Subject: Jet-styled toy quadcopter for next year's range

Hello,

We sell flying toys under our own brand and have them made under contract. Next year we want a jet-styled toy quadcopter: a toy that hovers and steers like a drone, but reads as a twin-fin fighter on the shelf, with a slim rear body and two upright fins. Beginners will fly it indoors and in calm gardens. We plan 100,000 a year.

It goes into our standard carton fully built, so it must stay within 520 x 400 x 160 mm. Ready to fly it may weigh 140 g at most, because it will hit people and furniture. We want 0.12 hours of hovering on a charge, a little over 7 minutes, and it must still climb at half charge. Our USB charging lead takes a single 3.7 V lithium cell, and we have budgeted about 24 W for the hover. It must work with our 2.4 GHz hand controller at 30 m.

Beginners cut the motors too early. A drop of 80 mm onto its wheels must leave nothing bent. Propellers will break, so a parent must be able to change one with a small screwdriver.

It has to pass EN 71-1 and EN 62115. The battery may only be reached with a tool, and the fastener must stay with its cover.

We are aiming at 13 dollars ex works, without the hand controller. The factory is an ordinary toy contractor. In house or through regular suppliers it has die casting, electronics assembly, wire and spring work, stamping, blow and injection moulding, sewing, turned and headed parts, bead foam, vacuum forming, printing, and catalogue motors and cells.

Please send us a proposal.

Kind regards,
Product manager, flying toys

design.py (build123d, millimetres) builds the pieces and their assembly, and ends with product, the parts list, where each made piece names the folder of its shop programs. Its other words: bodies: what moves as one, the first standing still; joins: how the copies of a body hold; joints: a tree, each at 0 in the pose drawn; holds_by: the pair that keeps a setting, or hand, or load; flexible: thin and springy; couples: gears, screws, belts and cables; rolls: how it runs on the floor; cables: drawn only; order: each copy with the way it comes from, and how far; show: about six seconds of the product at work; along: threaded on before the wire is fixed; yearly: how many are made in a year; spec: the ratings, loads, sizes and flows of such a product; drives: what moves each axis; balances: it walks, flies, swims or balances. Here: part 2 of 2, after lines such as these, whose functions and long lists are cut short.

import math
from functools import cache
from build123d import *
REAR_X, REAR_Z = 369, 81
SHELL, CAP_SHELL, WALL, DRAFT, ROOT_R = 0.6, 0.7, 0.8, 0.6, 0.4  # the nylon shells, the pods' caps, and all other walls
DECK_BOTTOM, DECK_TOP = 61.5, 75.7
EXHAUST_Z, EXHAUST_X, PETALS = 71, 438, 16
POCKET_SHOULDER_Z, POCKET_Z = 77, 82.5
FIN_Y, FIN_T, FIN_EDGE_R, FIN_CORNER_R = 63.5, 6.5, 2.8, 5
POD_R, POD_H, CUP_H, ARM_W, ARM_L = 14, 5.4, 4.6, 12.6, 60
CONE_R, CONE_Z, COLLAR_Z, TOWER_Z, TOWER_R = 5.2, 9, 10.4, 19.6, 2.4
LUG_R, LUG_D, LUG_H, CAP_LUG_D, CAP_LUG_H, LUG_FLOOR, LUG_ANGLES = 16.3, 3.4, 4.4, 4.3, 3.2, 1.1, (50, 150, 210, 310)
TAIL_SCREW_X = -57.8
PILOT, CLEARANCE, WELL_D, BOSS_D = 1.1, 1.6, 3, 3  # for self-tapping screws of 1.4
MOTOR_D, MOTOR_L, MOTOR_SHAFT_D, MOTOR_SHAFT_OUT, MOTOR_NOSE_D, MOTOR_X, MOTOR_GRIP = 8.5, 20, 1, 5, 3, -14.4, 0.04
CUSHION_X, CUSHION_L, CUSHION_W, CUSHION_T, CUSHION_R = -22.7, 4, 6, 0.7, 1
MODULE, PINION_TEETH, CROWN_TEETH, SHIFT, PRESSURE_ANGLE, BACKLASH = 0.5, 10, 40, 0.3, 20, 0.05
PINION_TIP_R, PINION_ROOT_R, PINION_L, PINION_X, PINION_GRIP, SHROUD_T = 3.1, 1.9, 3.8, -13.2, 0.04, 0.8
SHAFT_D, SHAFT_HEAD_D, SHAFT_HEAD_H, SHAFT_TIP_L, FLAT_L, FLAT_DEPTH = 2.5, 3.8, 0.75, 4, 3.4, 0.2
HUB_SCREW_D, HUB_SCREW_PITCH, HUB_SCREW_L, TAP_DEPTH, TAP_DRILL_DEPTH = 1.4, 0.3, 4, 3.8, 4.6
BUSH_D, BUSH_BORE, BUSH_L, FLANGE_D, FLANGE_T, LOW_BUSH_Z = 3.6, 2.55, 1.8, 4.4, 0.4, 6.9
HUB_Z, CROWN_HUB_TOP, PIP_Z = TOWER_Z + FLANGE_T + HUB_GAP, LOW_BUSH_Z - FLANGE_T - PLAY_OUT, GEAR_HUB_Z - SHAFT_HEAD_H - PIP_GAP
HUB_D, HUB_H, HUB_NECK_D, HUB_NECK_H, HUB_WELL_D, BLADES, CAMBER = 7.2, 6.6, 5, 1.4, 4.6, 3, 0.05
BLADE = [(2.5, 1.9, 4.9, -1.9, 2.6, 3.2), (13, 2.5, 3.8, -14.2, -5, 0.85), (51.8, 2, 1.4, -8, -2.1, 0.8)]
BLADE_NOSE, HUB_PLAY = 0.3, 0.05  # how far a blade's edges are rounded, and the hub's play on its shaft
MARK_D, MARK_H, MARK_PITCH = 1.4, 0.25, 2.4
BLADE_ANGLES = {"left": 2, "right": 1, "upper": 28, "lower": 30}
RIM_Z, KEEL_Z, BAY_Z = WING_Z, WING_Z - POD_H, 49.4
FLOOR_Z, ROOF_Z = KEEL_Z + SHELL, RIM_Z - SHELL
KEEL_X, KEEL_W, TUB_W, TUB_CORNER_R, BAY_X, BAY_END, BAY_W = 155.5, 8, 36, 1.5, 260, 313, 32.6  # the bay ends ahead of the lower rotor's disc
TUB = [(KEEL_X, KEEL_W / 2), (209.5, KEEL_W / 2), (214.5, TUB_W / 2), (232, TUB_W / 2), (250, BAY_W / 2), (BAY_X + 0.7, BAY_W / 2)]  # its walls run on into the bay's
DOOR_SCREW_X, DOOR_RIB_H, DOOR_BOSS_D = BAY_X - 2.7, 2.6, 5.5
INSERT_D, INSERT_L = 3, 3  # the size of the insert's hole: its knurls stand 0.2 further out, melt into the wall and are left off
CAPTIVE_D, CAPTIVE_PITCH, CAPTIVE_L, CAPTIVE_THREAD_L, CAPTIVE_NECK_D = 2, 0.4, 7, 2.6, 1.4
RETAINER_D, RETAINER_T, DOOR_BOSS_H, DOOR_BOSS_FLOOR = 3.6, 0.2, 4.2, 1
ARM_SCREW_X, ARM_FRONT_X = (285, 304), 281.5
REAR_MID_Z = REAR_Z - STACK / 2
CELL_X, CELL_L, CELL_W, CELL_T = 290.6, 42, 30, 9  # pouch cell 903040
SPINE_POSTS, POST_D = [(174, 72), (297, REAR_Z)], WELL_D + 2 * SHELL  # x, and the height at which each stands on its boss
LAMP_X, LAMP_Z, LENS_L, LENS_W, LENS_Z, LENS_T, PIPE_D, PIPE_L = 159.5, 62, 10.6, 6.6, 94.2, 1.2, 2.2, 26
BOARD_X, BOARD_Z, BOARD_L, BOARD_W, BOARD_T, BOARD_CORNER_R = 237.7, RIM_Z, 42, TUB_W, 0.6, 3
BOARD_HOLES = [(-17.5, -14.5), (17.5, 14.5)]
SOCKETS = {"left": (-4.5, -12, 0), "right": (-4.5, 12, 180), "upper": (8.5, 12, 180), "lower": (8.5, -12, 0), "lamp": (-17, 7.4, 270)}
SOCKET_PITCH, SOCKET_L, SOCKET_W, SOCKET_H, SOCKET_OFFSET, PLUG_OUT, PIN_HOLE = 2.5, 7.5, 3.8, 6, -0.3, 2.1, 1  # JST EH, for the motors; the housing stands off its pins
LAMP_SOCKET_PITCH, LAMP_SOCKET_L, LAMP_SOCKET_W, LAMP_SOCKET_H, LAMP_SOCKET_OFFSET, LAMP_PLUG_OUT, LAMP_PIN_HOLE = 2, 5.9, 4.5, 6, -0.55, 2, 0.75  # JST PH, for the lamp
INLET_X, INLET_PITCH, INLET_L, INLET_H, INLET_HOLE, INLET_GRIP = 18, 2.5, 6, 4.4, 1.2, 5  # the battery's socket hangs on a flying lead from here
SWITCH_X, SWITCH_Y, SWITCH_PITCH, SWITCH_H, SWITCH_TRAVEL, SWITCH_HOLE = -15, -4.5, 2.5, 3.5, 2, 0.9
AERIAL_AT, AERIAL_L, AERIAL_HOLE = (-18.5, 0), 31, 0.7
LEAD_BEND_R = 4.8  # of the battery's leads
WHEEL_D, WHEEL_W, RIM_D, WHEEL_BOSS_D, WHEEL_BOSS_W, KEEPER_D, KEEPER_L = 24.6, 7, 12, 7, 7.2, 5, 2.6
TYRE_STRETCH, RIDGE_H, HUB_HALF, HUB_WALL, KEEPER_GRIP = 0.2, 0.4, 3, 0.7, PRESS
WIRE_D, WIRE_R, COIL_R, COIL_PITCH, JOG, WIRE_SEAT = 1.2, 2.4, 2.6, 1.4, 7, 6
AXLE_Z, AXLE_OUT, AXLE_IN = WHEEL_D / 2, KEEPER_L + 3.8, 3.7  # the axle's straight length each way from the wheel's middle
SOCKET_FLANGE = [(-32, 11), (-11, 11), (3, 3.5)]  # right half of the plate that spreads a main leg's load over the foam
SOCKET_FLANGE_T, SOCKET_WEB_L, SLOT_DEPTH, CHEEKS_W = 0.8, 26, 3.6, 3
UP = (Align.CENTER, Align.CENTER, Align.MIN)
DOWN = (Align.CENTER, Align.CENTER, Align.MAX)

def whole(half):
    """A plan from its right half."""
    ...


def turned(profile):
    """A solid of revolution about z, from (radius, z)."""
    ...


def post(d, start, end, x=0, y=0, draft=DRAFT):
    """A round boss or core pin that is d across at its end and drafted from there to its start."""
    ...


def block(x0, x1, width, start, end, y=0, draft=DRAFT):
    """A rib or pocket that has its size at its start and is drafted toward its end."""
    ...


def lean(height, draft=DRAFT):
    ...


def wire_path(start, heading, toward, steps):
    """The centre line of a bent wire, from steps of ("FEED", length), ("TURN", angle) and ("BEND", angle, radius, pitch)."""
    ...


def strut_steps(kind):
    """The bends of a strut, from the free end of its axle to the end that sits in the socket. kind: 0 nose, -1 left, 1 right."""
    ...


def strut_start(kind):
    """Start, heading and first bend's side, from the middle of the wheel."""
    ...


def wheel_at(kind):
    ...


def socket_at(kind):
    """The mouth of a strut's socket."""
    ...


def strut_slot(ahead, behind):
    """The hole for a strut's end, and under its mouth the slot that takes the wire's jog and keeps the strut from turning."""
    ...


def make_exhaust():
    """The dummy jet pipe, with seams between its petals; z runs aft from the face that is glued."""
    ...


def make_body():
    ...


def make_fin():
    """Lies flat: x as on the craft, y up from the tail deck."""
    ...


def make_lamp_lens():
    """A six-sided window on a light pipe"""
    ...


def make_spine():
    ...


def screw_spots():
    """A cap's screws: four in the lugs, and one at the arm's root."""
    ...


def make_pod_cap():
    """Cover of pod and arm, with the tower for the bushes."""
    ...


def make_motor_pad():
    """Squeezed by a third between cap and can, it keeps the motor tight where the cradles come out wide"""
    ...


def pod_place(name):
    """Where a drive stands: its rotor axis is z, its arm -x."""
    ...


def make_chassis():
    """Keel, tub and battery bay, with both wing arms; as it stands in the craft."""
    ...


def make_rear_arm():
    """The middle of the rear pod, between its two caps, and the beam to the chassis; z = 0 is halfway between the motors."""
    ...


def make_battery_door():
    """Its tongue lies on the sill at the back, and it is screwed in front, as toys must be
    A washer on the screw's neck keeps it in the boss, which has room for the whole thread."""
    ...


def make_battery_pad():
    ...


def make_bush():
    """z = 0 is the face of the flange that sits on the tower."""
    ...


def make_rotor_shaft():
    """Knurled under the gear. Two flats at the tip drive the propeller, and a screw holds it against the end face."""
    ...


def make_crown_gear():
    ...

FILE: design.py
def make_pinion():
    pitch_r, alpha = MODULE * PINION_TEETH / 2, math.radians(PRESSURE_ANGLE)
    base_r = pitch_r * math.cos(alpha)

    def flank(r, tooth, side):
        roll = math.acos(min(1, base_r / r))
        half = (math.pi * MODULE / 2 + 2 * SHIFT * MODULE * math.tan(alpha) - BACKLASH) / (2 * pitch_r) + math.tan(alpha) - alpha - math.tan(roll) + roll
        angle = 2 * math.pi * (tooth + 0.5) / PINION_TEETH + side * half
        return r * math.cos(angle), r * math.sin(angle)

    radii = [base_r + (PINION_TIP_R - base_r) * k / 4 for k in range(5)]
    with BuildPart() as pinion:
        with BuildSketch() as teeth:
            with BuildLine():
                for tooth in range(PINION_TEETH):
                    for side in (-1, 1):
                        Line(flank(PINION_ROOT_R, tooth, side), flank(base_r, tooth, side))
                        Spline(*[flank(r, tooth, side) for r in radii])
                    Line(flank(PINION_TIP_R, tooth, -1), flank(PINION_TIP_R, tooth, 1))
                    Line(flank(PINION_ROOT_R, tooth, 1), flank(PINION_ROOT_R, tooth + 1, -1))
            make_face()
            fillet(teeth.vertices().filter_by(lambda v: math.hypot(v.X, v.Y) < PINION_ROOT_R + 0.01), 0.3 * MODULE)
        extrude(amount=PINION_L)
        Cylinder(PINION_TIP_R + 0.05, SHROUD_T, align=UP)  # a shroud on the motor's side backs the teeth and takes the gate
        bore = (MOTOR_SHAFT_D - PINION_GRIP) / 2
        add(turned([(0, 0), (bore + 0.3, 0), (bore, 0.3), (bore, PINION_L), (0, PINION_L)]), mode=Mode.SUBTRACT)
    return pinion.part


def blade_line(station, hand, hanging, side=0, beyond=0.0):
    """Three points on a station's camber line, or on its upper (side 1) or lower face, drawn on past both edges. hand: 1 turns anticlockwise about z."""
    r, lead_y, lead_z, trail_y, trail_z, thick = station
    chord, spots = lead_y - trail_y, []
    for t in (-beyond / chord, 0.5, 1 + beyond / chord):
        z = lead_z + (trail_z - lead_z) * t + 4 * CAMBER * chord * t * (1 - t) + side * thick / 2
        spots.append(Vector(r, hand * (lead_y - chord * t), HUB_H + HUB_NECK_H - z if hanging else z))
    return spots


def propeller(hand, pips, hanging=False):
    """It slides on its shaft by hand, and the screw in its well holds it."""
    sections, undersides = [], []
    for station in BLADE:
        top, bottom = (blade_line(station, hand, hanging, side, -BLADE_NOSE) for side in (1, -1))
        nose, _, tail = blade_line(station, hand, hanging)
        sections.append(Wire([Edge.make_three_point_arc(*arc) for arc in (top, (top[2], tail, bottom[2]), bottom[::-1], (bottom[0], nose, top[0]))]))
        undersides.append(bottom[1])
    blade, bore, web = Solid.make_loft(sections, ruled=True), (SHAFT_D + HUB_PLAY) / 2, SHAFT_TIP_L + WALL
    (inner, outer), (lead_edge, _, trail_edge) = undersides[1:], blade_line(BLADE[1], hand, hanging)
    outward = (outer - inner).normalized()
    normal = outward.cross(trail_edge - lead_edge) * (-hand if hanging else hand)
    pip = turned([(0, -0.25), (MARK_D / 2 + 0.25, -0.25), (MARK_D / 2 - MARK_H, MARK_H), (0, MARK_H)])
    blade += [Plane(inner + outward * MARK_PITCH * (k + 1), z_dir=normal) * pip for k in range(pips)]
    neck = (HUB_D - 0.1 if hanging else HUB_NECK_D) / 2  # the pusher's is wide, for a gate outside the bush's flange
    with BuildPart() as prop:
        add(turned([(0, 0), (neck, 0), (neck + 0.05, HUB_NECK_H), (HUB_D / 2 + 0.06, HUB_NECK_H), (HUB_D / 2, HUB_H - 0.3), (HUB_D / 2 - 0.3, HUB_H), (0, HUB_H)]))
        with PolarLocations(0, BLADES):
            add(blade)
        add(turned([(0, 0), (bore + 0.2, 0), (bore, 0.3), (bore, SHAFT_TIP_L), (0, SHAFT_TIP_L)]), mode=Mode.SUBTRACT)
        with Locations((0, 0, SHAFT_TIP_L)), PolarLocations(bore - FLAT_DEPTH, 2):
            Box(2 * FLAT_DEPTH, SHAFT_D, FLAT_L - 0.3, align=(Align.MIN, Align.CENTER, Align.MAX))
        add([post(HUB_WELL_D, HUB_H, web), post(CLEARANCE, web, SHAFT_TIP_L, draft=0)], mode=Mode.SUBTRACT)
    return prop.part


def make_anticlockwise_propeller():
    return propeller(1, 2)


def make_clockwise_propeller():
    return propeller(-1, 1)


def make_pusher_propeller():
    """Hangs under the rear pod: it blows away from its shaft, and turns clockwise as seen from above"""
    return propeller(1, 3, hanging=True)


def strut(kind):
    with BuildPart() as wire:
        for edge in wire_path(*strut_start(kind), strut_steps(kind)):
            with BuildSketch(Plane(edge @ 0, z_dir=edge % 0)):
                Circle(WIRE_D / 2)
            sweep(path=edge, is_frenet=True)
    return wire.part


def make_nose_strut():
    return strut(0)


def make_left_strut():
    return strut(-1)


def make_right_strut():
    return strut(1)


def make_strut_socket():
    """Glued under the tail deck; the origin is the mouth of the wire's hole"""
    with BuildPart() as socket:
        with BuildSketch() as flange:
            Polygon(*whole(SOCKET_FLANGE), align=None)
            fillet(flange.vertices(), 3)
        extrude(amount=SOCKET_FLANGE_T)
        add(block(2 - JOG, 2, CHEEKS_W, 0, -SLOT_DEPTH, draft=1))
        add([post(CHEEKS_W - 0.1, SOCKET_FLANGE_T, SOCKET_FLANGE_T + WIRE_SEAT), block(-SOCKET_WEB_L, 0, WALL, SOCKET_FLANGE_T, SOCKET_FLANGE_T + WIRE_SEAT)])
        add(strut_slot(JOG, 3), mode=Mode.SUBTRACT)
    return socket.part


def make_wheel_hub():
    """A cup whose closed face, with the boss, looks to +z. A ridge round the rim keeps the tyre."""
    rim, half, bore, boss = RIM_D / 2, HUB_HALF, WIRE_D / 2 + 0.1, WHEEL_BOSS_W / 2
    with BuildPart() as hub:
        with BuildSketch(Plane.XZ) as section:
            Polygon((bore, -boss), (bore + WALL, -boss), (bore + WALL + lean(WHEEL_W), half - HUB_WALL), (rim - HUB_WALL - 0.1, half - HUB_WALL), (rim - HUB_WALL - 0.03, -half), (rim - 0.03, -half),
                    (rim, -0.7), (rim + RIDGE_H, 0), (rim, 0.7), (rim - 0.03, half - 0.3), (rim - 0.4, half), (WHEEL_BOSS_D / 2, half), (WHEEL_BOSS_D / 2 - 0.2, boss), (bore, boss), align=None)
            fillet(section.vertices().filter_by_position(Axis.Y, half - HUB_WALL - 0.01, half - HUB_WALL + 0.01), ROOT_R)
        revolve(axis=Axis.Z)
    return hub.part


def make_tyre():
    """Foam, stretched over its hub."""
    with BuildPart() as tyre:
        with BuildSketch(Plane.XZ) as section:
            with Locations((RIM_D / 2 - TYRE_STRETCH, 0)):
                Rectangle((WHEEL_D - RIM_D) / 2 + TYRE_STRETCH, WHEEL_W, align=(Align.MIN, Align.CENTER))
            fillet(section.vertices().group_by(Axis.X)[-1], 2.4)
            fillet(section.vertices().group_by(Axis.X)[0], 0.8)
        revolve(axis=Axis.Z)
    return tyre.part


def make_wheel_cap():
    """Hard nylon, pressed on the axle: it holds with some 20 N after creep."""
    bore = (WIRE_D - KEEPER_GRIP) / 2
    with BuildPart() as cap:
        with BuildSketch(Plane.XZ):
            Polygon((bore + 0.2, 0), (KEEPER_D / 2, 0), (KEEPER_D / 2 - 0.1, KEEPER_L - 0.4), (KEEPER_D / 2 - 0.5, KEEPER_L), (bore, KEEPER_L), (bore, 0.2), align=None)
        revolve(axis=Axis.Z)
    return cap.part


def socket_pins(name):
    """A lead socket's two pins on the board, plus first."""
    x, y, angle = SOCKETS[name]
    way = Vector((LAMP_SOCKET_PITCH if name == "lamp" else SOCKET_PITCH) / 2, 0).rotate(Axis.Z, angle)
    return [(x + side * way.X, y + side * way.Y) for side in (-1, 1)]


def make_control_board():
    with BuildPart() as board:
        with BuildSketch():
            RectangleRounded(BOARD_L, BOARD_W, BOARD_CORNER_R)
            for spots, d in ((BOARD_HOLES, CLEARANCE), ([pin for name in DRIVES for pin in socket_pins(name)], PIN_HOLE), (socket_pins("lamp"), LAMP_PIN_HOLE),
                             ([(INLET_X, side * INLET_PITCH / 2) for side in (-1, 1)], INLET_HOLE),
                             ([(SWITCH_X + k * SWITCH_PITCH, SWITCH_Y) for k in (-1, 0, 1)], SWITCH_HOLE), ([AERIAL_AT], AERIAL_HOLE)):
                with Locations(*spots):
                    Circle(d / 2, mode=Mode.SUBTRACT)
        extrude(amount=BOARD_T)
    return board.part


# Bought parts


def make_motor_can():
    """The front face is z = 0, and the shaft points to +z."""
    with BuildPart() as can:
        Cylinder(MOTOR_D / 2, MOTOR_L, align=DOWN)
        fillet(can.edges().group_by(Axis.Z)[-1], 0.4)
        Cylinder(MOTOR_NOSE_D / 2, 0.5, align=UP)
        with Locations((0, 0, -MOTOR_L)):
            Cylinder(MOTOR_D / 2 - 0.5, 0.4, align=UP, mode=Mode.SUBTRACT)
        with PolarLocations(MOTOR_D * 0.3, 3, 90):
            Hole(0.35, 0.6)
        with Locations((0, 0, 0.5)):
            Hole(MOTOR_SHAFT_D / 2 + 0.03, MOTOR_L - 1.5)
    return can.part


def make_motor_shaft():
    with BuildPart() as shaft:
        with Locations((0, 0, MOTOR_SHAFT_OUT)):
            Cylinder(MOTOR_SHAFT_D / 2, MOTOR_SHAFT_OUT + MOTOR_L - 3, align=DOWN)
        chamfer(shaft.edges().group_by(Axis.Z)[-1], 0.1)
    return shaft.part


def make_cell():
    """Its protection board lies under tape at the front end."""
    with BuildPart() as cell:
        with Locations((1.5, 0)):
            Box(CELL_L - 3, CELL_W, CELL_T, align=UP)
        fillet(cell.edges().filter_by(Axis.X), 2)
        with Locations((1.5 - CELL_L / 2, 0, CELL_T / 2)):
            Box(3, CELL_W - 2, 5)
    return cell.part


def header(length, width, height, stand_off, pitch, pin, tail):
    """An upright socket of two pins, with the keyway in its wall; the origin is between the pins."""
    with BuildPart() as socket:
        with Locations((0, stand_off)):
            Box(length, width, height, align=UP)
            with Locations((0, 0, 1.6)):
                Box(length - 1, width - 1, height, align=UP, mode=Mode.SUBTRACT)
            with Locations((0, width / 2 - 0.25, 2.5)):
                Box(1, 1, height, align=UP, mode=Mode.SUBTRACT)
        with GridLocations(pitch, 0, 2, 1):
            Box(pin, pin, tail, align=DOWN)
    return socket.part


def header_plug(length, width, height, stand_off, out):
    """The keyed plug for a header of these sizes, as it sits in it."""
    with BuildPart() as plug:
        with Locations((0, stand_off)):
            with Locations((0, 0, 1.6)):
                Box(length - 1, width - 0.96, height - 1.6, align=UP)
            with Locations((0, width / 2 - 0.35, 2.7)):
                Box(0.8, 0.6, height - 2.7, align=UP)
            with Locations((0, 0, height)):
                Box(length - 0.5, width, out, align=UP)
    return plug.part


def make_lead_socket():
    """JST EH, for a motor."""
    return header(SOCKET_L, SOCKET_W, SOCKET_H, SOCKET_OFFSET, SOCKET_PITCH, 0.64, 3.2)


def make_lead_plug():
    return header_plug(SOCKET_L, SOCKET_W, SOCKET_H, SOCKET_OFFSET, PLUG_OUT)


def make_lamp_lead_socket():
    """JST PH: too short for a motor's plug, and its own plug is too thick for a motor's socket."""
    return header(LAMP_SOCKET_L, LAMP_SOCKET_W, LAMP_SOCKET_H, LAMP_SOCKET_OFFSET, LAMP_SOCKET_PITCH, 0.5, 3.4)


def make_lamp_lead_plug():
    return header_plug(LAMP_SOCKET_L, LAMP_SOCKET_W, LAMP_SOCKET_H, LAMP_SOCKET_OFFSET, LAMP_PLUG_OUT)


def inlet_section(x, shrink):
    """The keyed outline of the battery plug, across x."""
    half, top = 3.3 - shrink, INLET_H - shrink
    return Face(Wire.make_polygon([(x, -half, shrink), (x, half, shrink), (x, half, top - 1), (x, half - 1, top), (x, 1 - half, top), (x, -half, top - 1)]))


def make_battery_socket():
    """On the end of the board's flying lead, with its mouth to +x."""
    with BuildPart() as socket:
        extrude(inlet_section(-INLET_GRIP, 0), INLET_GRIP + INLET_L, (1, 0, 0))
        extrude(inlet_section(1.5, 0.6), INLET_L, (1, 0, 0), mode=Mode.SUBTRACT)
    return socket.part


def make_battery_plug():
    with BuildPart() as plug:
        extrude(inlet_section(1.5, 0.58), INLET_L - 1.5, (1, 0, 0))
        extrude(inlet_section(INLET_L, 0.1), INLET_GRIP, (1, 0, 0))
    return plug.part


def make_switch_body():
    with BuildPart() as body:
        Box(8.1, 3.3, SWITCH_H, align=UP)
        with Locations((0, 0, 0.8)):
            Box(8.5, 3.7, SWITCH_H - 0.8, align=UP)
        with Locations((0, 0, SWITCH_H)):
            Box(2.2 + SWITCH_TRAVEL, 1.7, 1, align=DOWN, mode=Mode.SUBTRACT)
        with GridLocations(SWITCH_PITCH, 0, 3, 1):
            Box(0.6, 0.4, 3.2, align=DOWN)
    return body.part


def make_switch_lever():
    with BuildPart() as lever:
        with Locations((-SWITCH_TRAVEL / 2, 0, SWITCH_H - 0.95)):
            Box(2, 1.5, 3.95, align=UP)
    return lever.part


def make_lamp():
    with BuildPart() as lamp:
        Cylinder(1.9, 1, align=UP)
        Cylinder(1.5, 3.66, align=UP)
        with Locations((0, 0, 3.66)):
            Sphere(1.5)
        with GridLocations(0, 2.5, 1, 2):
            Box(0.5, 0.5, 4, align=DOWN)
    return lamp.part


def screw(d, length, head_d, head_h, point):
    """A cross-recessed pan head screw; the origin is under the head."""
    with BuildPart() as bolt:
        add(turned([(0, -length), (d / 2 * (0.2 if point > 0.5 else 0.75), -length), (d / 2, point - length), (d / 2, 0), (head_d / 2, 0), (head_d / 2, head_h * 0.55), (head_d * 0.35, head_h), (0, head_h)]))
        with Locations((0, 0, head_h)), PolarLocations(0, 2, 0, 180):
            Box(d, d / 4, head_h / 2, align=DOWN, mode=Mode.SUBTRACT)
    return bolt.part


def make_screw():
    return screw(1.4, 5, 2.7, 1.16, 1.1)


def make_door_screw():
    """Waisted between its head and its thread."""
    with BuildPart() as bolt:
        add(screw(CAPTIVE_D, CAPTIVE_L, 4, 1.6, 0.25))
        Cylinder(CAPTIVE_D, CAPTIVE_L - CAPTIVE_THREAD_L, align=DOWN, mode=Mode.SUBTRACT)
        Cylinder(CAPTIVE_NECK_D / 2, CAPTIVE_L - CAPTIVE_THREAD_L, align=DOWN)
    return bolt.part


def make_door_washer():
    """Its three tongues spring over the thread and close on the neck."""
    with BuildPart() as washer:
        with BuildSketch():
            Circle(RETAINER_D / 2)
            Circle(CAPTIVE_NECK_D / 2 - 0.1, mode=Mode.SUBTRACT)
            with PolarLocations(0, 3):
                Rectangle(RETAINER_D / 2 - 0.4, 0.3, align=(Align.MIN, Align.CENTER), mode=Mode.SUBTRACT)
        extrude(amount=RETAINER_T)
    return washer.part


def make_hub_screw():
    return screw(HUB_SCREW_D, HUB_SCREW_L, 2.8, 1.1, 0.2)


def make_door_insert():
    with BuildPart() as insert:
        Cylinder(INSERT_D / 2, INSERT_L, align=DOWN)
        Hole(CAPTIVE_D / 2)
    return insert.part


DRIVES = ("left", "right", "upper", "lower")
PODS = [pod_place(name) for name in DRIVES]
ALONG_ARM = Rot(0, 90, 0)
BOARD_TOP = Pos(BOARD_X, 0, BOARD_Z + BOARD_T)
SOCKET_PLACES = {name: BOARD_TOP * Location((x, y, 0), (0, 0, angle)) for name, (x, y, angle) in SOCKETS.items()}
INLET_PLACE = Location((BAY_X + 4.8, -INLET_L / 2, BAY_Z), (0, 0, 90))  # the mated pair lies on the door, ahead of the cell
SWITCH_PLACE = Location((BOARD_X + SWITCH_X, SWITCH_Y, BOARD_Z), (180, 0, 0))
STRUTS = {"nose": 0, "left": -1, "right": 1}
WHEELS = [Location(wheel_at(kind), (-90 * (kind or 1), 0, 0)) for kind in STRUTS.values()]


def propeller_place(name, z=0):
    return Location((pod_place(name) * Pos(0, 0, HUB_Z + z)).position) * Rot(0, 0, BLADE_ANGLES[name]) * Rot(180 * (name == "lower"), 0, 0)


if __name__ == "__main__":
    fin, cap, bush, shaft, gear, pinion = make_fin(), make_pod_cap(), make_bush(), make_rotor_shaft(), make_crown_gear(), make_pinion()
    can, motor_shaft, anticlockwise, strut_socket = make_motor_can(), make_motor_shaft(), make_anticlockwise_propeller(), make_strut_socket()
    hub, tyre, wheel_cap, lead_socket, lead_plug = make_wheel_hub(), make_tyre(), make_wheel_cap(), make_lead_socket(), make_lead_plug()
    tapping, hub_screw, motor_pad = make_screw(), make_hub_screw(), make_motor_pad()
    assembly = Compound(children=[
        Location() * make_body(),  # Body-1
        *[Location((0, side * FIN_Y, DECK_TOP), (90, 0, 0)) * fin for side in (-1, 1)],  # Fin
        Location((EXHAUST_X, 0, EXHAUST_Z), (0, 90, 0)) * make_exhaust(),  # Exhaust-1
        Location() * make_spine(),  # Spine strip-1
        Location((LAMP_X, 0, LENS_Z)) * make_lamp_lens(),  # Lamp lens-1
        Location() * make_chassis(),  # Chassis-1
        Location((REAR_X, 0, REAR_MID_Z)) * make_rear_arm(),  # Rear arm-1
        *[pod * cap for pod in PODS],  # Pod cap
        *[pod * place * bush for pod in PODS for place in (Location((0, 0, LOW_BUSH_Z), (180, 0, 0)), Pos(0, 0, TOWER_Z))],  # Bush
        *[propeller_place(name, -HUB_Z) * shaft for name in DRIVES],  # Rotor shaft
        *[pod * gear for pod in PODS],  # Crown gear
        *[pod * Pos(PINION_X, 0, 0) * ALONG_ARM * pinion for pod in PODS],  # Pinion
        *[pod * Pos(MOTOR_X, 0, 0) * ALONG_ARM * can for pod in PODS],  # Motor can
        *[pod * Pos(MOTOR_X, 0, 0) * ALONG_ARM * motor_shaft for pod in PODS],  # Motor shaft
        propeller_place("left") * make_clockwise_propeller(),  # Clockwise propeller-1
        *[propeller_place(name) * anticlockwise for name in ("right", "upper")],  # Anticlockwise propeller
        propeller_place("lower") * make_pusher_propeller(),  # Pusher propeller-1
        *[propeller_place(name, SHAFT_TIP_L + WALL) * hub_screw for name in DRIVES],  # Hub screw
        *[pod * Pos(CUSHION_X, 0, POD_H - CAP_SHELL - CUSHION_T) * motor_pad for pod in PODS],  # Motor pad
        *[pod * Pos(x, y, LUG_FLOOR) * tapping for pod in PODS for x, y in screw_spots()],  # Pod screw
        Location((BOARD_X, 0, BOARD_Z)) * make_control_board(),  # Control board-1
        *[SOCKET_PLACES[name] * lead_socket for name in DRIVES],  # Lead socket
        *[SOCKET_PLACES[name] * lead_plug for name in DRIVES],  # Lead plug
        SOCKET_PLACES["lamp"] * make_lamp_lead_socket(),  # Lamp lead socket-1
        SOCKET_PLACES["lamp"] * make_lamp_lead_plug(),  # Lamp lead plug-1
        INLET_PLACE * make_battery_socket(),  # Battery socket-1
        INLET_PLACE * make_battery_plug(),  # Battery plug-1
        SWITCH_PLACE * make_switch_body(),  # Switch body-1
        SWITCH_PLACE * make_switch_lever(),  # Switch lever-1
        Location((LAMP_X, 0, LAMP_Z)) * make_lamp(),  # Lamp-1
        Location((CELL_X, 0, ROOF_Z - CELL_T)) * make_cell(),  # Battery-1

        Location() * make_battery_door(),  # Battery door-1
        Location((CELL_X, 0, BAY_Z)) * make_battery_pad(),  # Battery pad-1
        *[BOARD_TOP * Pos(x, y) * tapping for x, y in BOARD_HOLES],  # Frame screw
        *[Location((x, 0, REAR_MID_Z + SHELL / 2)) * tapping for x in ARM_SCREW_X],  # Frame screw
        *[Location((x, 0, foot + LUG_FLOOR)) * tapping for x, foot in SPINE_POSTS],  # Frame screw
        Location((DOOR_SCREW_X, 0, BAY_Z), (180, 0, 0)) * make_door_insert(),  # Door insert-1
        Location((DOOR_SCREW_X, 0, BAY_Z - DOOR_BOSS_H), (180, 0, 0)) * make_door_screw(),  # Door screw-1
        Location((DOOR_SCREW_X, 0, BAY_Z - DOOR_BOSS_H + DOOR_BOSS_FLOOR)) * make_door_washer(),  # Door washer-1
        Location(wheel_at(0)) * make_nose_strut(),  # Nose strut-1
        Location(wheel_at(-1)) * make_left_strut(),  # Left strut-1
        Location(wheel_at(1)) * make_right_strut(),  # Right strut-1
        *[Location(socket_at(kind)) * strut_socket for kind in (-1, 1)],  # Strut socket
        *[wheel * Rot(0 if kind else 180, 0, 0) * hub for wheel, kind in zip(WHEELS, STRUTS.values())],  # Wheel hub
        *[wheel * tyre for wheel in WHEELS],  # Tyre
        *[wheel * Pos(0, 0, AXLE_OUT - KEEPER_L) * wheel_cap for wheel in WHEELS],  # Wheel cap
    ])


def copies(name, numbers):
    return [f"{name}-{n}" for n in numbers]


def lead(finish, points, place=Location(), d=0.8):
    """A wire on the frame through points, heading at each from the one before to the one after."""
    spots = [(place * Pos(p)).position for p in points]
    ways = [(spots[min(k + 1, len(spots) - 1)] - spots[max(k - 1, 0)]).normalized() for k in range(len(spots))]
    return {"d": d, "finish": finish + " plastic", "through": [["frame", [round(v, 2) for v in p], [round(v, 3) for v in w]] for p, w in zip(spots, ways)]}


def bow(plug, toward, radius, angle):
    """The last points of a lead, which bows through an angle and comes down into its plug."""
    turns = [math.radians(a) for a in range(angle, -1, -30)]
    return [plug + Vector(toward).normalized() * radius * (1 - math.cos(a)) + (0, 0, 1.5 + radius * math.sin(a)) for a in turns] + [plug]


def motor_lead(name, pole):
    """From the motor's rear cap, past the boss in its arm, to the plug on the board. pole: 0 plus, 1 minus."""
    x, y = socket_pins(name)[pole]
    plug = Vector(BOARD_X + x, y, BOARD_Z + BOARD_T + SOCKET_H + PLUG_OUT)
    side = (-1 if name == "lower" else 1) * (2 * pole - 1)
    rear, lane = MOTOR_X - MOTOR_L, 3.7
    inside = [(rear + 0.4, MOTOR_D / 5 * side, 0), (rear - 5, MOTOR_D / 5 * side, 0), (TAIL_SCREW_X + 8, lane * side, -0.6), (TAIL_SCREW_X + 1, lane * side, -0.6)]
    points = [(pod_place(name) * Pos(p)).position for p in inside]
    if name in ("left", "right"):
        root = Vector(points[-1].X, math.copysign(20, y), RIM_Z + 2.6)
        top = [root, *bow(plug, (root.X - plug.X, root.Y - y), 3.2, 150)]
    else:
        lane, z = math.copysign(lane, points[-1].Y), REAR_MID_Z + (3 if name == "upper" else -3.2)
        radius = 4.5 + SOCKETS[name][0] - x
        top = [Vector(ARM_SCREW_X[1], lane, z), Vector(ARM_FRONT_X - 2, lane, z), Vector(BAY_X + 8, lane + y * 0.3, (z + plug.Z + radius + 1.5) / 2),
               plug + (2 * radius, -y * radius / 50, radius + 1.5), *bow(plug, (1, -y / 100), radius, 90)]
    colours = ("white", "black") if name in ("right", "upper", "lower") else ("red", "blue")
    return lead(colours[pole], points + top)


def lamp_lead(pole):
    x, y = socket_pins("lamp")[pole]
    plug, side = Vector(BOARD_X + x, y, BOARD_Z + BOARD_T + LAMP_SOCKET_H + LAMP_PLUG_OUT), 1 - 2 * pole
    low, post_x = LAMP_Z - 4.3, SPINE_POSTS[0][0]
    return lead(("red", "black")[pole], [(LAMP_X + 0.2, 1.25 * side, LAMP_Z - 3.8), (LAMP_X + 2.2, 0.55 * side, low), (LAMP_X + 3.6, 0.9 * side, low), (LAMP_X + 7, 2.4 * side, low),
                                         (post_x - 4.5, 2.6 * side, low + 1.6), (post_x - 1.5, 3 * side, RIM_Z + 0.8), (post_x + 2.5, 3 * side, RIM_Z + 1), (post_x + 10, 2.4 * side, low + 1),
                                         (TUB[1][0] - 8, 2.2 * side, low + 1), (TUB[1][0] - 1.5, 2.4 * side, RIM_Z + 1.5), (TUB[2][0] - 3, y * 0.7, plug.Z - 2),
                                         *bow(plug, (-1, 0), 3, 120)], d=0.6)


def quarter_bend(end, way):
    """The points of a lead that leaves a housing level and turns upright."""
    return [end] + [end + way * (0.4 + LEAD_BEND_R * math.sin(a)) + (0, 0, LEAD_BEND_R * (1 - math.cos(a))) for a in map(math.radians, range(0, 91, 15))]


def turn_up(pole, way):
    """The start of a lead that leaves one end of the battery's connector and turns up through the window in the bay's roof. way: 1 the plug's end, -1 the socket's."""
    end = (INLET_PLACE * Pos(INLET_L / 2 + way * (INLET_L / 2 + INLET_GRIP), INLET_PITCH * (0.5 - pole), INLET_H / 2)).position
    return quarter_bend(end, Vector(0, way, 0))


def arch(start, end, crown):
    """The points between two upright ends of a lead: up, over in a half circle, and down."""
    span = Vector(end.X - start.X, end.Y - start.Y) / 2
    middle = Vector(start.X, start.Y, crown - span.length) + span
    over = [middle - span * math.cos(a) + (0, 0, span.length * math.sin(a)) for a in map(math.radians, range(0, 181, 15))]
    up, down = ([foot + (knee - foot) * k / 4 for k in (1, 2, 3)] for foot, knee in ((start, over[0]), (end, over[-1])))
    return up + over + down[::-1]


def battery_lead(pole):
    """From the plug to the cell; its slack stands over the bay."""
    start, cell = turn_up(pole, 1), Vector(CELL_X - CELL_L / 2, -3 - INLET_PITCH * (1 - pole), ROOF_Z - CELL_T / 2)
    end = quarter_bend(cell, Vector(-1, 0, 0))[::-1]
    return lead(("red", "black")[pole], start + arch(start[-1], end[0], RIM_Z + 13 - 1.6 * pole) + end, d=1.4)


def flying_lead(pole):
    """From the battery's socket to the board, 60 long: the socket lifts 30 out of the bay, where fingers part it from the plug."""
    start, pad = turn_up(pole, -1), Vector(BOARD_X + INLET_X, INLET_PITCH * (0.5 - pole), BOARD_Z + BOARD_T)
    return lead(("red", "black")[pole], start + arch(start[-1], pad, POCKET_Z - 1 - 2.5 * pole) + [pad], d=1.4)


def aerial():
    """A quarter wave of wire, led forward into the keel."""
    x, y, top = BOARD_X + AERIAL_AT[0], AERIAL_AT[1], BOARD_Z + BOARD_T
    return lead("white", [*bow(Vector(x, y, top), (-1, 0), 2.6, 120)[::-1], (x - 10, y, top - 1), (x - 17, y, FLOOR_Z + 2), (x - AERIAL_L + 5, y, FLOOR_Z + 1.5)], d=0.6)


def drive_steps(n, name):
    """Motor with pinion into its cradle, then the cap with bushes, shaft, gear and pad, then five screws."""
    up = [0, 0, -1 if name == "lower" else 1]
    down, outward = [0, 0, -up[2]], list(Plane(pod_place(name)).x_dir)
    return [
        {"group": f"{name} motor", "steps": [{"put": [f"Motor can-{n}", f"Motor shaft-{n}"]}, {"put": [f"Pinion-{n}"], "from": outward, "travel": 8}]},
        {"put": [f"@{name} motor"], "from": up, "travel": 14},
        {"group": f"{name} gear", "steps": [{"put": [f"Rotor shaft-{n}"]}, {"put": [f"Crown gear-{n}"], "from": up, "travel": 28}]},
        {"group": f"{name} cap", "steps": [{"put": [f"Pod cap-{n}"]}, {"put": [f"Bush-{2 * n - 1}"], "from": down, "travel": 14}, {"put": [f"Bush-{2 * n}"], "from": up, "travel": 8},
                                           {"put": [f"@{name} gear"], "from": down, "travel": 30}, {"put": [f"Motor pad-{n}"], "from": down, "travel": 8}]},
        {"put": [f"@{name} cap"], "from": up, "travel": 14},
        {"put": copies("Pod screw", range(5 * n - 4, 5 * n + 1)), "from": up, "travel": 14}]


def strut_group(n, name):
    outward = [0, STRUTS[name] or 1, 0]
    return [{"group": f"{name} wheel", "steps": [{"put": [f"Wheel hub-{n}"]}, {"put": [f"Tyre-{n}"], "from": outward, "travel": 10}]},
            {"group": f"{name} leg", "steps": [{"put": [f"{name.capitalize()} strut-1"]}, {"put": [f"@{name} wheel"], "from": outward, "travel": 14},
                                               {"put": [f"Wheel cap-{n}"], "from": outward, "travel": 6}]},
            {"put": [f"@{name} leg"], "from": BELOW, "travel": 20}]


ABOVE, BELOW = [0, 0, 1], [0, 0, -1]
PROPELLERS = ["Clockwise propeller-1", "Anticlockwise propeller-1", "Anticlockwise propeller-2", "Pusher propeller-1"]
SPIN = {"left": -1, "right": 1, "upper": 1, "lower": 1}  # about each pod's own axis; the lower pod hangs upside down
MOTOR = "coreless motor 8.5 x 20, shaft 1, 3.7 V, 46000 rpm"
SWITCH = "slide switch SPDT, 8.5 x 3.7, 2 mm travel, lever 3"
BLACK_NYLON = {"material": "PA6", "finish": "#2a2a2c plastic"}
BLACK_PP = {"material": "PP", "finish": "#38383a plastic"}
BLACK_FOAM = {"material": "foam", "finish": "#303032 foam"}
PAD_FOAM = {"material": "foam", "finish": "#303032 foam"}  # self-adhesive: PU, firm on the motors and soft under the cell
SPRING_WIRE = {"material": "stainless spring steel 301", "finish": "stainless steel"}

product = {
    "name": "Jet-styled toy quadcopter",
    "yearly": 100000,
    "pieces": {
        "Body": {"folder": "body", **BLACK_FOAM},
        "Fin": {"folder": "fin", **BLACK_FOAM},
        "Exhaust": {"folder": "exhaust", **BLACK_FOAM},
        "Spine strip": {"folder": "spine_strip", "material": "PA6", "finish": "#454547 plastic"},
        "Lamp lens": {"folder": "lamp_lens", "material": "PC", "finish": "translucent white plastic"},
        "Chassis": {"folder": "chassis", **BLACK_NYLON},
        "Rear arm": {"folder": "rear_arm", **BLACK_NYLON},
        "Pod cap": {"folder": "pod_cap", **BLACK_NYLON},
        "Bush": {"folder": "bush", "material": "brass C360", "finish": "brass"},
        "Motor pad": {"folder": "motor_pad", **PAD_FOAM},
        "Rotor shaft": {"folder": "rotor_shaft", "material": "stainless steel 304", "finish": "stainless steel"},
        "Crown gear": {"folder": "crown_gear", "material": "acetal (POM)", "finish": "white plastic"},
        "Pinion": {"folder": "pinion", "material": "PA6", "finish": "white plastic"},
        "Clockwise propeller": {"folder": "clockwise_propeller", **BLACK_PP},
        "Anticlockwise propeller": {"folder": "anticlockwise_propeller", **BLACK_PP},
        "Pusher propeller": {"folder": "pusher_propeller", **BLACK_PP},
        "Control board": {"folder": "control_board", "material": "FR4", "finish": "red plastic"},
        "Battery door": {"folder": "battery_door", **BLACK_NYLON},
        "Battery pad": {"folder": "battery_pad", **PAD_FOAM},
        "Nose strut": {"folder": "nose_strut", **SPRING_WIRE},
        "Left strut": {"folder": "left_strut", **SPRING_WIRE},
        "Right strut": {"folder": "right_strut", **SPRING_WIRE},
        "Strut socket": {"folder": "strut_socket", **BLACK_NYLON},
        "Wheel hub": {"folder": "wheel_hub", **BLACK_PP},
        "Tyre": {"folder": "tyre", "material": "foam", "finish": "#48484a foam"},
        "Wheel cap": {"folder": "wheel_cap", **BLACK_NYLON},
        "Motor can": {"bought": MOTOR, "material": "steel, nickel plated", "finish": "nickel", "grams": 5.47},
        "Motor shaft": {"bought": MOTOR, "material": "stainless steel", "finish": "steel", "grams": 0.18},
        "Battery": {"bought": "lithium polymer pouch cell 903040, 3.7 V, 1000 mAh, 25C, with protection board (15 A) and thermistor", "material": "foil pouch, lithium polymer", "finish": "silver foil", "grams": 23},
        "Lead socket": {"bought": "wire-to-board header JST B2B-EH-A, 2 pins at 2.5 mm, keyed, 3 A", "material": "PA6", "finish": "white plastic", "grams": 0.17},
        "Lead plug": {"bought": "wire-to-board plug JST EHR-2, 2 pins at 2.5 mm, keyed, 3 A", "material": "PA6", "finish": "white plastic", "grams": 0.13},
        "Lamp lead socket": {"bought": "wire-to-board header JST B2B-PH-K-S, 2 pins at 2 mm, keyed, 2 A", "material": "PA6", "finish": "white plastic", "grams": 0.13},
        "Lamp lead plug": {"bought": "wire-to-board plug JST PHR-2, 2 pins at 2 mm, keyed, 2 A", "material": "PA6", "finish": "white plastic", "grams": 0.11},
        "Battery socket": {"bought": "battery connector socket on a flying lead, 2 pins at 2.5 mm, keyed, 10 A", "material": "PA6", "finish": "white plastic", "grams": 0.45},
        "Battery plug": {"bought": "battery connector plug, 2 pins at 2.5 mm, keyed, 10 A", "material": "PA6", "finish": "white plastic", "grams": 0.3},
        "Switch body": {"bought": SWITCH, "material": "zinc steel", "finish": "zinc steel", "grams": 0.24},
        "Switch lever": {"bought": SWITCH, "material": "pom", "finish": "black plastic", "grams": 0.04},
        "Lamp": {"bought": "LED 3", "finish": "clear"},
        "Pod screw": {"bought": "TAPPING 1.4x5", "finish": "blackened steel"},
        "Frame screw": {"bought": "TAPPING 1.4x5", "finish": "blackened steel"},
        "Hub screw": {"bought": "pan head machine screw M1.4 x 4, cross recess, with locking patch", "material": "steel", "finish": "blackened steel",
                      "threads": [{"male": True, "d": HUB_SCREW_D, "pitch": HUB_SCREW_PITCH, "from": [0, 0, 0], "to": [0, 0, -HUB_SCREW_L]}]},
        "Door screw": {"bought": "captive pan head screw M2 x 7, cross recess, waisted shank", "material": "steel", "finish": "blackened steel",
                       "threads": [{"male": True, "d": CAPTIVE_D, "pitch": CAPTIVE_PITCH, "from": [0, 0, CAPTIVE_THREAD_L - CAPTIVE_L], "to": [0, 0, -CAPTIVE_L]}]},
        "Door washer": {"bought": "push-on retaining washer for M2 captive screws, 3.6 x 0.2", "material": "spring steel", "finish": "blackened steel", "flexible": True},
        "Door insert": {"bought": "INSERT M2x3"},
    },
    "bodies": {
        "frame": ["Chassis-1", "Body-1"],
        **{f"{name} rotor": [f"Rotor shaft-{n}", f"Crown gear-{n}", PROPELLERS[n - 1], f"Hub screw-{n}"] for n, name in enumerate(DRIVES, 1)},
        **{f"{name} motor": [f"Motor shaft-{n}", f"Pinion-{n}"] for n, name in enumerate(DRIVES, 1)},
        **{f"{name} wheel": [f"Wheel hub-{n}", f"Tyre-{n}"] for n, name in enumerate(STRUTS, 1)},
        "switch": ["Switch lever-1"],
    },
    "joins": [
        *[[piece, "Body-1", "glue"] for piece in ("Fin-1", "Fin-2", "Exhaust-1", "Spine strip-1", "Lamp lens-1", "Strut socket-1", "Strut socket-2")],  # contact adhesive for EPP
        *[[f"Bush-{k}", f"Pod cap-{(k + 1) // 2}", "press"] for k in range(1, 9)],  # on a knurl, as are the crown gears
        *[join for n in range(1, 5) for join in ([f"Crown gear-{n}", f"Rotor shaft-{n}", "press"], [f"Pinion-{n}", f"Motor shaft-{n}", "press"])],
        *[[f"Motor can-{n}", f"Pod cap-{n}", "press"] for n in range(1, 5)],  # clamped between cap and arm by the cap's screws
        *[[f"Motor pad-{n}", f"Pod cap-{n}", "glue"] for n in range(1, 5)],
        *[[piece, "Control board-1", "solder"] for piece in (*copies("Lead socket", range(1, 5)), "Lamp lead socket-1", "Switch body-1")],
        ["Battery socket-1", "Battery door-1", "rests"],
        *[[f"Lead plug-{n}", f"Lead socket-{n}", "press"] for n in range(1, 5)],  # plugged, and pulled by hand
        ["Lamp lead plug-1", "Lamp lead socket-1", "press"], ["Battery plug-1", "Battery socket-1", "press"],  # plugged, and pulled by hand
        ["Door insert-1", "Chassis-1", "press"],  # set hot
        ["Door washer-1", "Door screw-1", "clamp"],  # a bought clip, which slides along the neck as far as the thread
        ["Lamp-1", "Chassis-1", "glue"], ["Battery pad-1", "Battery door-1", "glue"],
        ["Nose strut-1", "Chassis-1", "glue"], ["Left strut-1", "Strut socket-1", "glue"], ["Right strut-1", "Strut socket-2", "glue"],
        *[join for n, name in enumerate(STRUTS, 1) for join in ([f"Tyre-{n}", f"Wheel hub-{n}", "press"], [f"Wheel cap-{n}", f"{name.capitalize()} strut-1", "press"])],
    ],
    "joints": [
        *[{"name": f"{name} rotor", "type": "hinge", "on": "frame", "moves": f"{name} rotor", "at": list(pod.position), "axis": list(Plane(pod).z_dir)} for name, pod in zip(DRIVES, PODS)],
        *[{"name": f"{name} motor", "type": "hinge", "on": "frame", "moves": f"{name} motor", "at": list((pod * Pos(MOTOR_X, 0, 0)).position), "axis": list(Plane(pod).x_dir)}
          for name, pod in zip(DRIVES, PODS)],
        *[{"name": f"{name} wheel", "type": "hinge", "on": "frame", "moves": f"{name} wheel", "at": list(wheel_at(kind)), "axis": [0, 1, 0]} for name, kind in STRUTS.items()],
        {"name": "switch", "type": "slide", "on": "frame", "moves": "switch", "at": list(SWITCH_PLACE.position), "axis": [1, 0, 0], "range": [0, SWITCH_TRAVEL],
         "holds_by": ["Switch lever-1", "Switch body-1"]},
    ],
    "couples": [{"follows": f"{name} motor", "drive": f"{name} rotor", "ratio": CROWN_TEETH / PINION_TEETH, "between": [f"Pinion-{n}", f"Crown gear-{n}"]} for n, name in enumerate(DRIVES, 1)],
    # The motor has 0.76 mN m an ampere, 0.45 ohm and 0.15 A without load. 4:1 and 87% give 5.4 mN m at its rated 2.2 A, with up to 8,000 rpm.
    # A propeller lifts 53 g at 6,700 rpm and 6.4 mN m. A hover at 123 g asks 38.5 g of each wing (4.7 mN m, 1.9 A, 1.6 W of heat) and 46 g of the rear pair.
    # Through 50 milliohm of cell and leads, full throttle gives a wing 54 g at half charge (6.5 mN m, 2.6 A), and 61 g on a full cell.
    "drives": [{"joint": f"{name} rotor", "by": [f"Motor can-{n}", f"Motor shaft-{n}"], "rated": 0.0054, "peak": 0.0065, "speed": 48000} for n, name in enumerate(DRIVES, 1)],
    "balances": True,
    "rolls": {"along": [-1, 0, 0], "wheels": [[f"{name} wheel", f"Tyre-{n}"] for n, name in enumerate(STRUTS, 1)]},
    # VBAT: the cell, 3.7 V, 6.6 A in a hover and 10 A at most, by its plug and the flying lead to J1. It feeds the four motors and switch SW1.
    # Four fifths of the cell last 7.3 minutes.
    # VSW: behind SW1, 3.7 V, 55 mA, for the regulator, the lamp and the divider that measures the cell. No motor current passes the switch.
    # +3V0: regulator U5, 3.0 V, 40 mA, for controller U1, radio U2, inertial sensor U3 and barometer U4.
    # Motors: left Q1 and J2, right Q2 and J3, upper rear Q3 and J4, lower rear Q4 and J5, each by a pair of leads in its arm.
    # U1 reads each motor's shunt (R15 to R18), holds it to 3 A and the four to 10 A, and works out its back-EMF from duty, cell voltage and current.
    # A motor that takes over 1 A with under 0.5 V of back-EMF for 0.3 s is blocked, and U1 stops them all.
    # The rear motors are ordered with leads of 110 mm.
    # Lamp, 15 mA: Q5, R3 and J6, by a pair along the keel; its plug fits no motor's socket. Aerial: 31 mm of wire at J7, with its far end free.
    # Stop: a radio command, a lost link, a blocked rotor or SW1 leaves the four gates pulled low. There are no brakes or encoders.
    "cables": [*[motor_lead(name, pole) for name in DRIVES for pole in (0, 1)], *[wire(pole) for wire in (lamp_lead, battery_lead, flying_lead) for pole in (0, 1)], aerial()],
    "order": [
        {"put": ["Chassis-1"]},
        {"put": ["Door insert-1"], "from": BELOW, "travel": 8},
        *drive_steps(1, "left"), *drive_steps(2, "right"),
        {"group": "board", "steps": [{"put": ["Control board-1"]}, {"put": [*copies("Lead socket", range(1, 5)), "Lamp lead socket-1"], "from": ABOVE, "travel": 8},
                                     {"put": ["Switch body-1", "Switch lever-1"], "from": BELOW, "travel": 8}]},
        {"put": ["@board"], "from": ABOVE, "travel": 30},
        {"put": [*copies("Frame screw", (1, 2)), "Lamp-1"], "from": ABOVE, "travel": 20},
        {"group": "tail drive", "steps": [{"put": ["Rear arm-1"]}, *drive_steps(3, "upper"), *drive_steps(4, "lower")]},
        {"put": ["@tail drive"], "from": ABOVE, "travel": 35},
        {"put": [*copies("Frame screw", (3, 4)), *copies("Lead plug", range(1, 5)), "Lamp lead plug-1"], "from": ABOVE, "travel": 20},
        {"put": ["Body-1"], "from": ABOVE, "travel": 70},
        {"put": ["Spine strip-1", "Lamp lens-1", "Fin-1", "Fin-2", "Exhaust-1"], "from": ABOVE, "travel": 50},
        {"put": copies("Frame screw", (5, 6)), "from": ABOVE, "travel": 40},
        {"put": copies("Strut socket", (1, 2)), "from": BELOW, "travel": 15},
        *[step for n, name in enumerate(STRUTS, 1) for step in strut_group(n, name)],
        {"put": PROPELLERS[:3], "from": ABOVE, "travel": 25},
        {"put": copies("Hub screw", (1, 2, 3)), "from": ABOVE, "travel": 10},
        {"put": PROPELLERS[3:], "from": BELOW, "travel": 15},
        {"put": ["Hub screw-4"], "from": BELOW, "travel": 10},
        {"group": "battery connector", "steps": [{"put": ["Battery socket-1"]}, {"put": ["Battery plug-1"], "from": [0, 1, 0], "travel": 8}]},
        {"put": ["@battery connector"], "from": BELOW, "travel": 30},
        {"put": ["Battery-1"], "from": BELOW, "travel": 20},
        {"group": "door", "steps": [{"put": ["Battery door-1"]}, {"put": ["Battery pad-1", "Door washer-1"], "from": ABOVE, "travel": 6}]},
        {"put": ["@door"], "path": [[-2.5, 0, 0], [0, 0, -15]]},
        {"put": ["Door screw-1"], "from": BELOW, "travel": 12},
    ],
    "show": [
        {"move": {"switch": SWITCH_TRAVEL}, "seconds": 0.4},
        {"light": True, "seconds": 0.4},
        {"move": {f"{name} rotor": 720 * SPIN[name] for name in DRIVES}, "seconds": 1.5},
        {"move": {**{f"{name} rotor": 3600 * SPIN[name] for name in DRIVES}, "roll": 150}, "seconds": 3.7, "steady": True},
    ],
    "spec": {"grams": 123, "size": [463, 346, 137], "volts": 3.7, "watts": 24, "run_hours": 0.12},
}
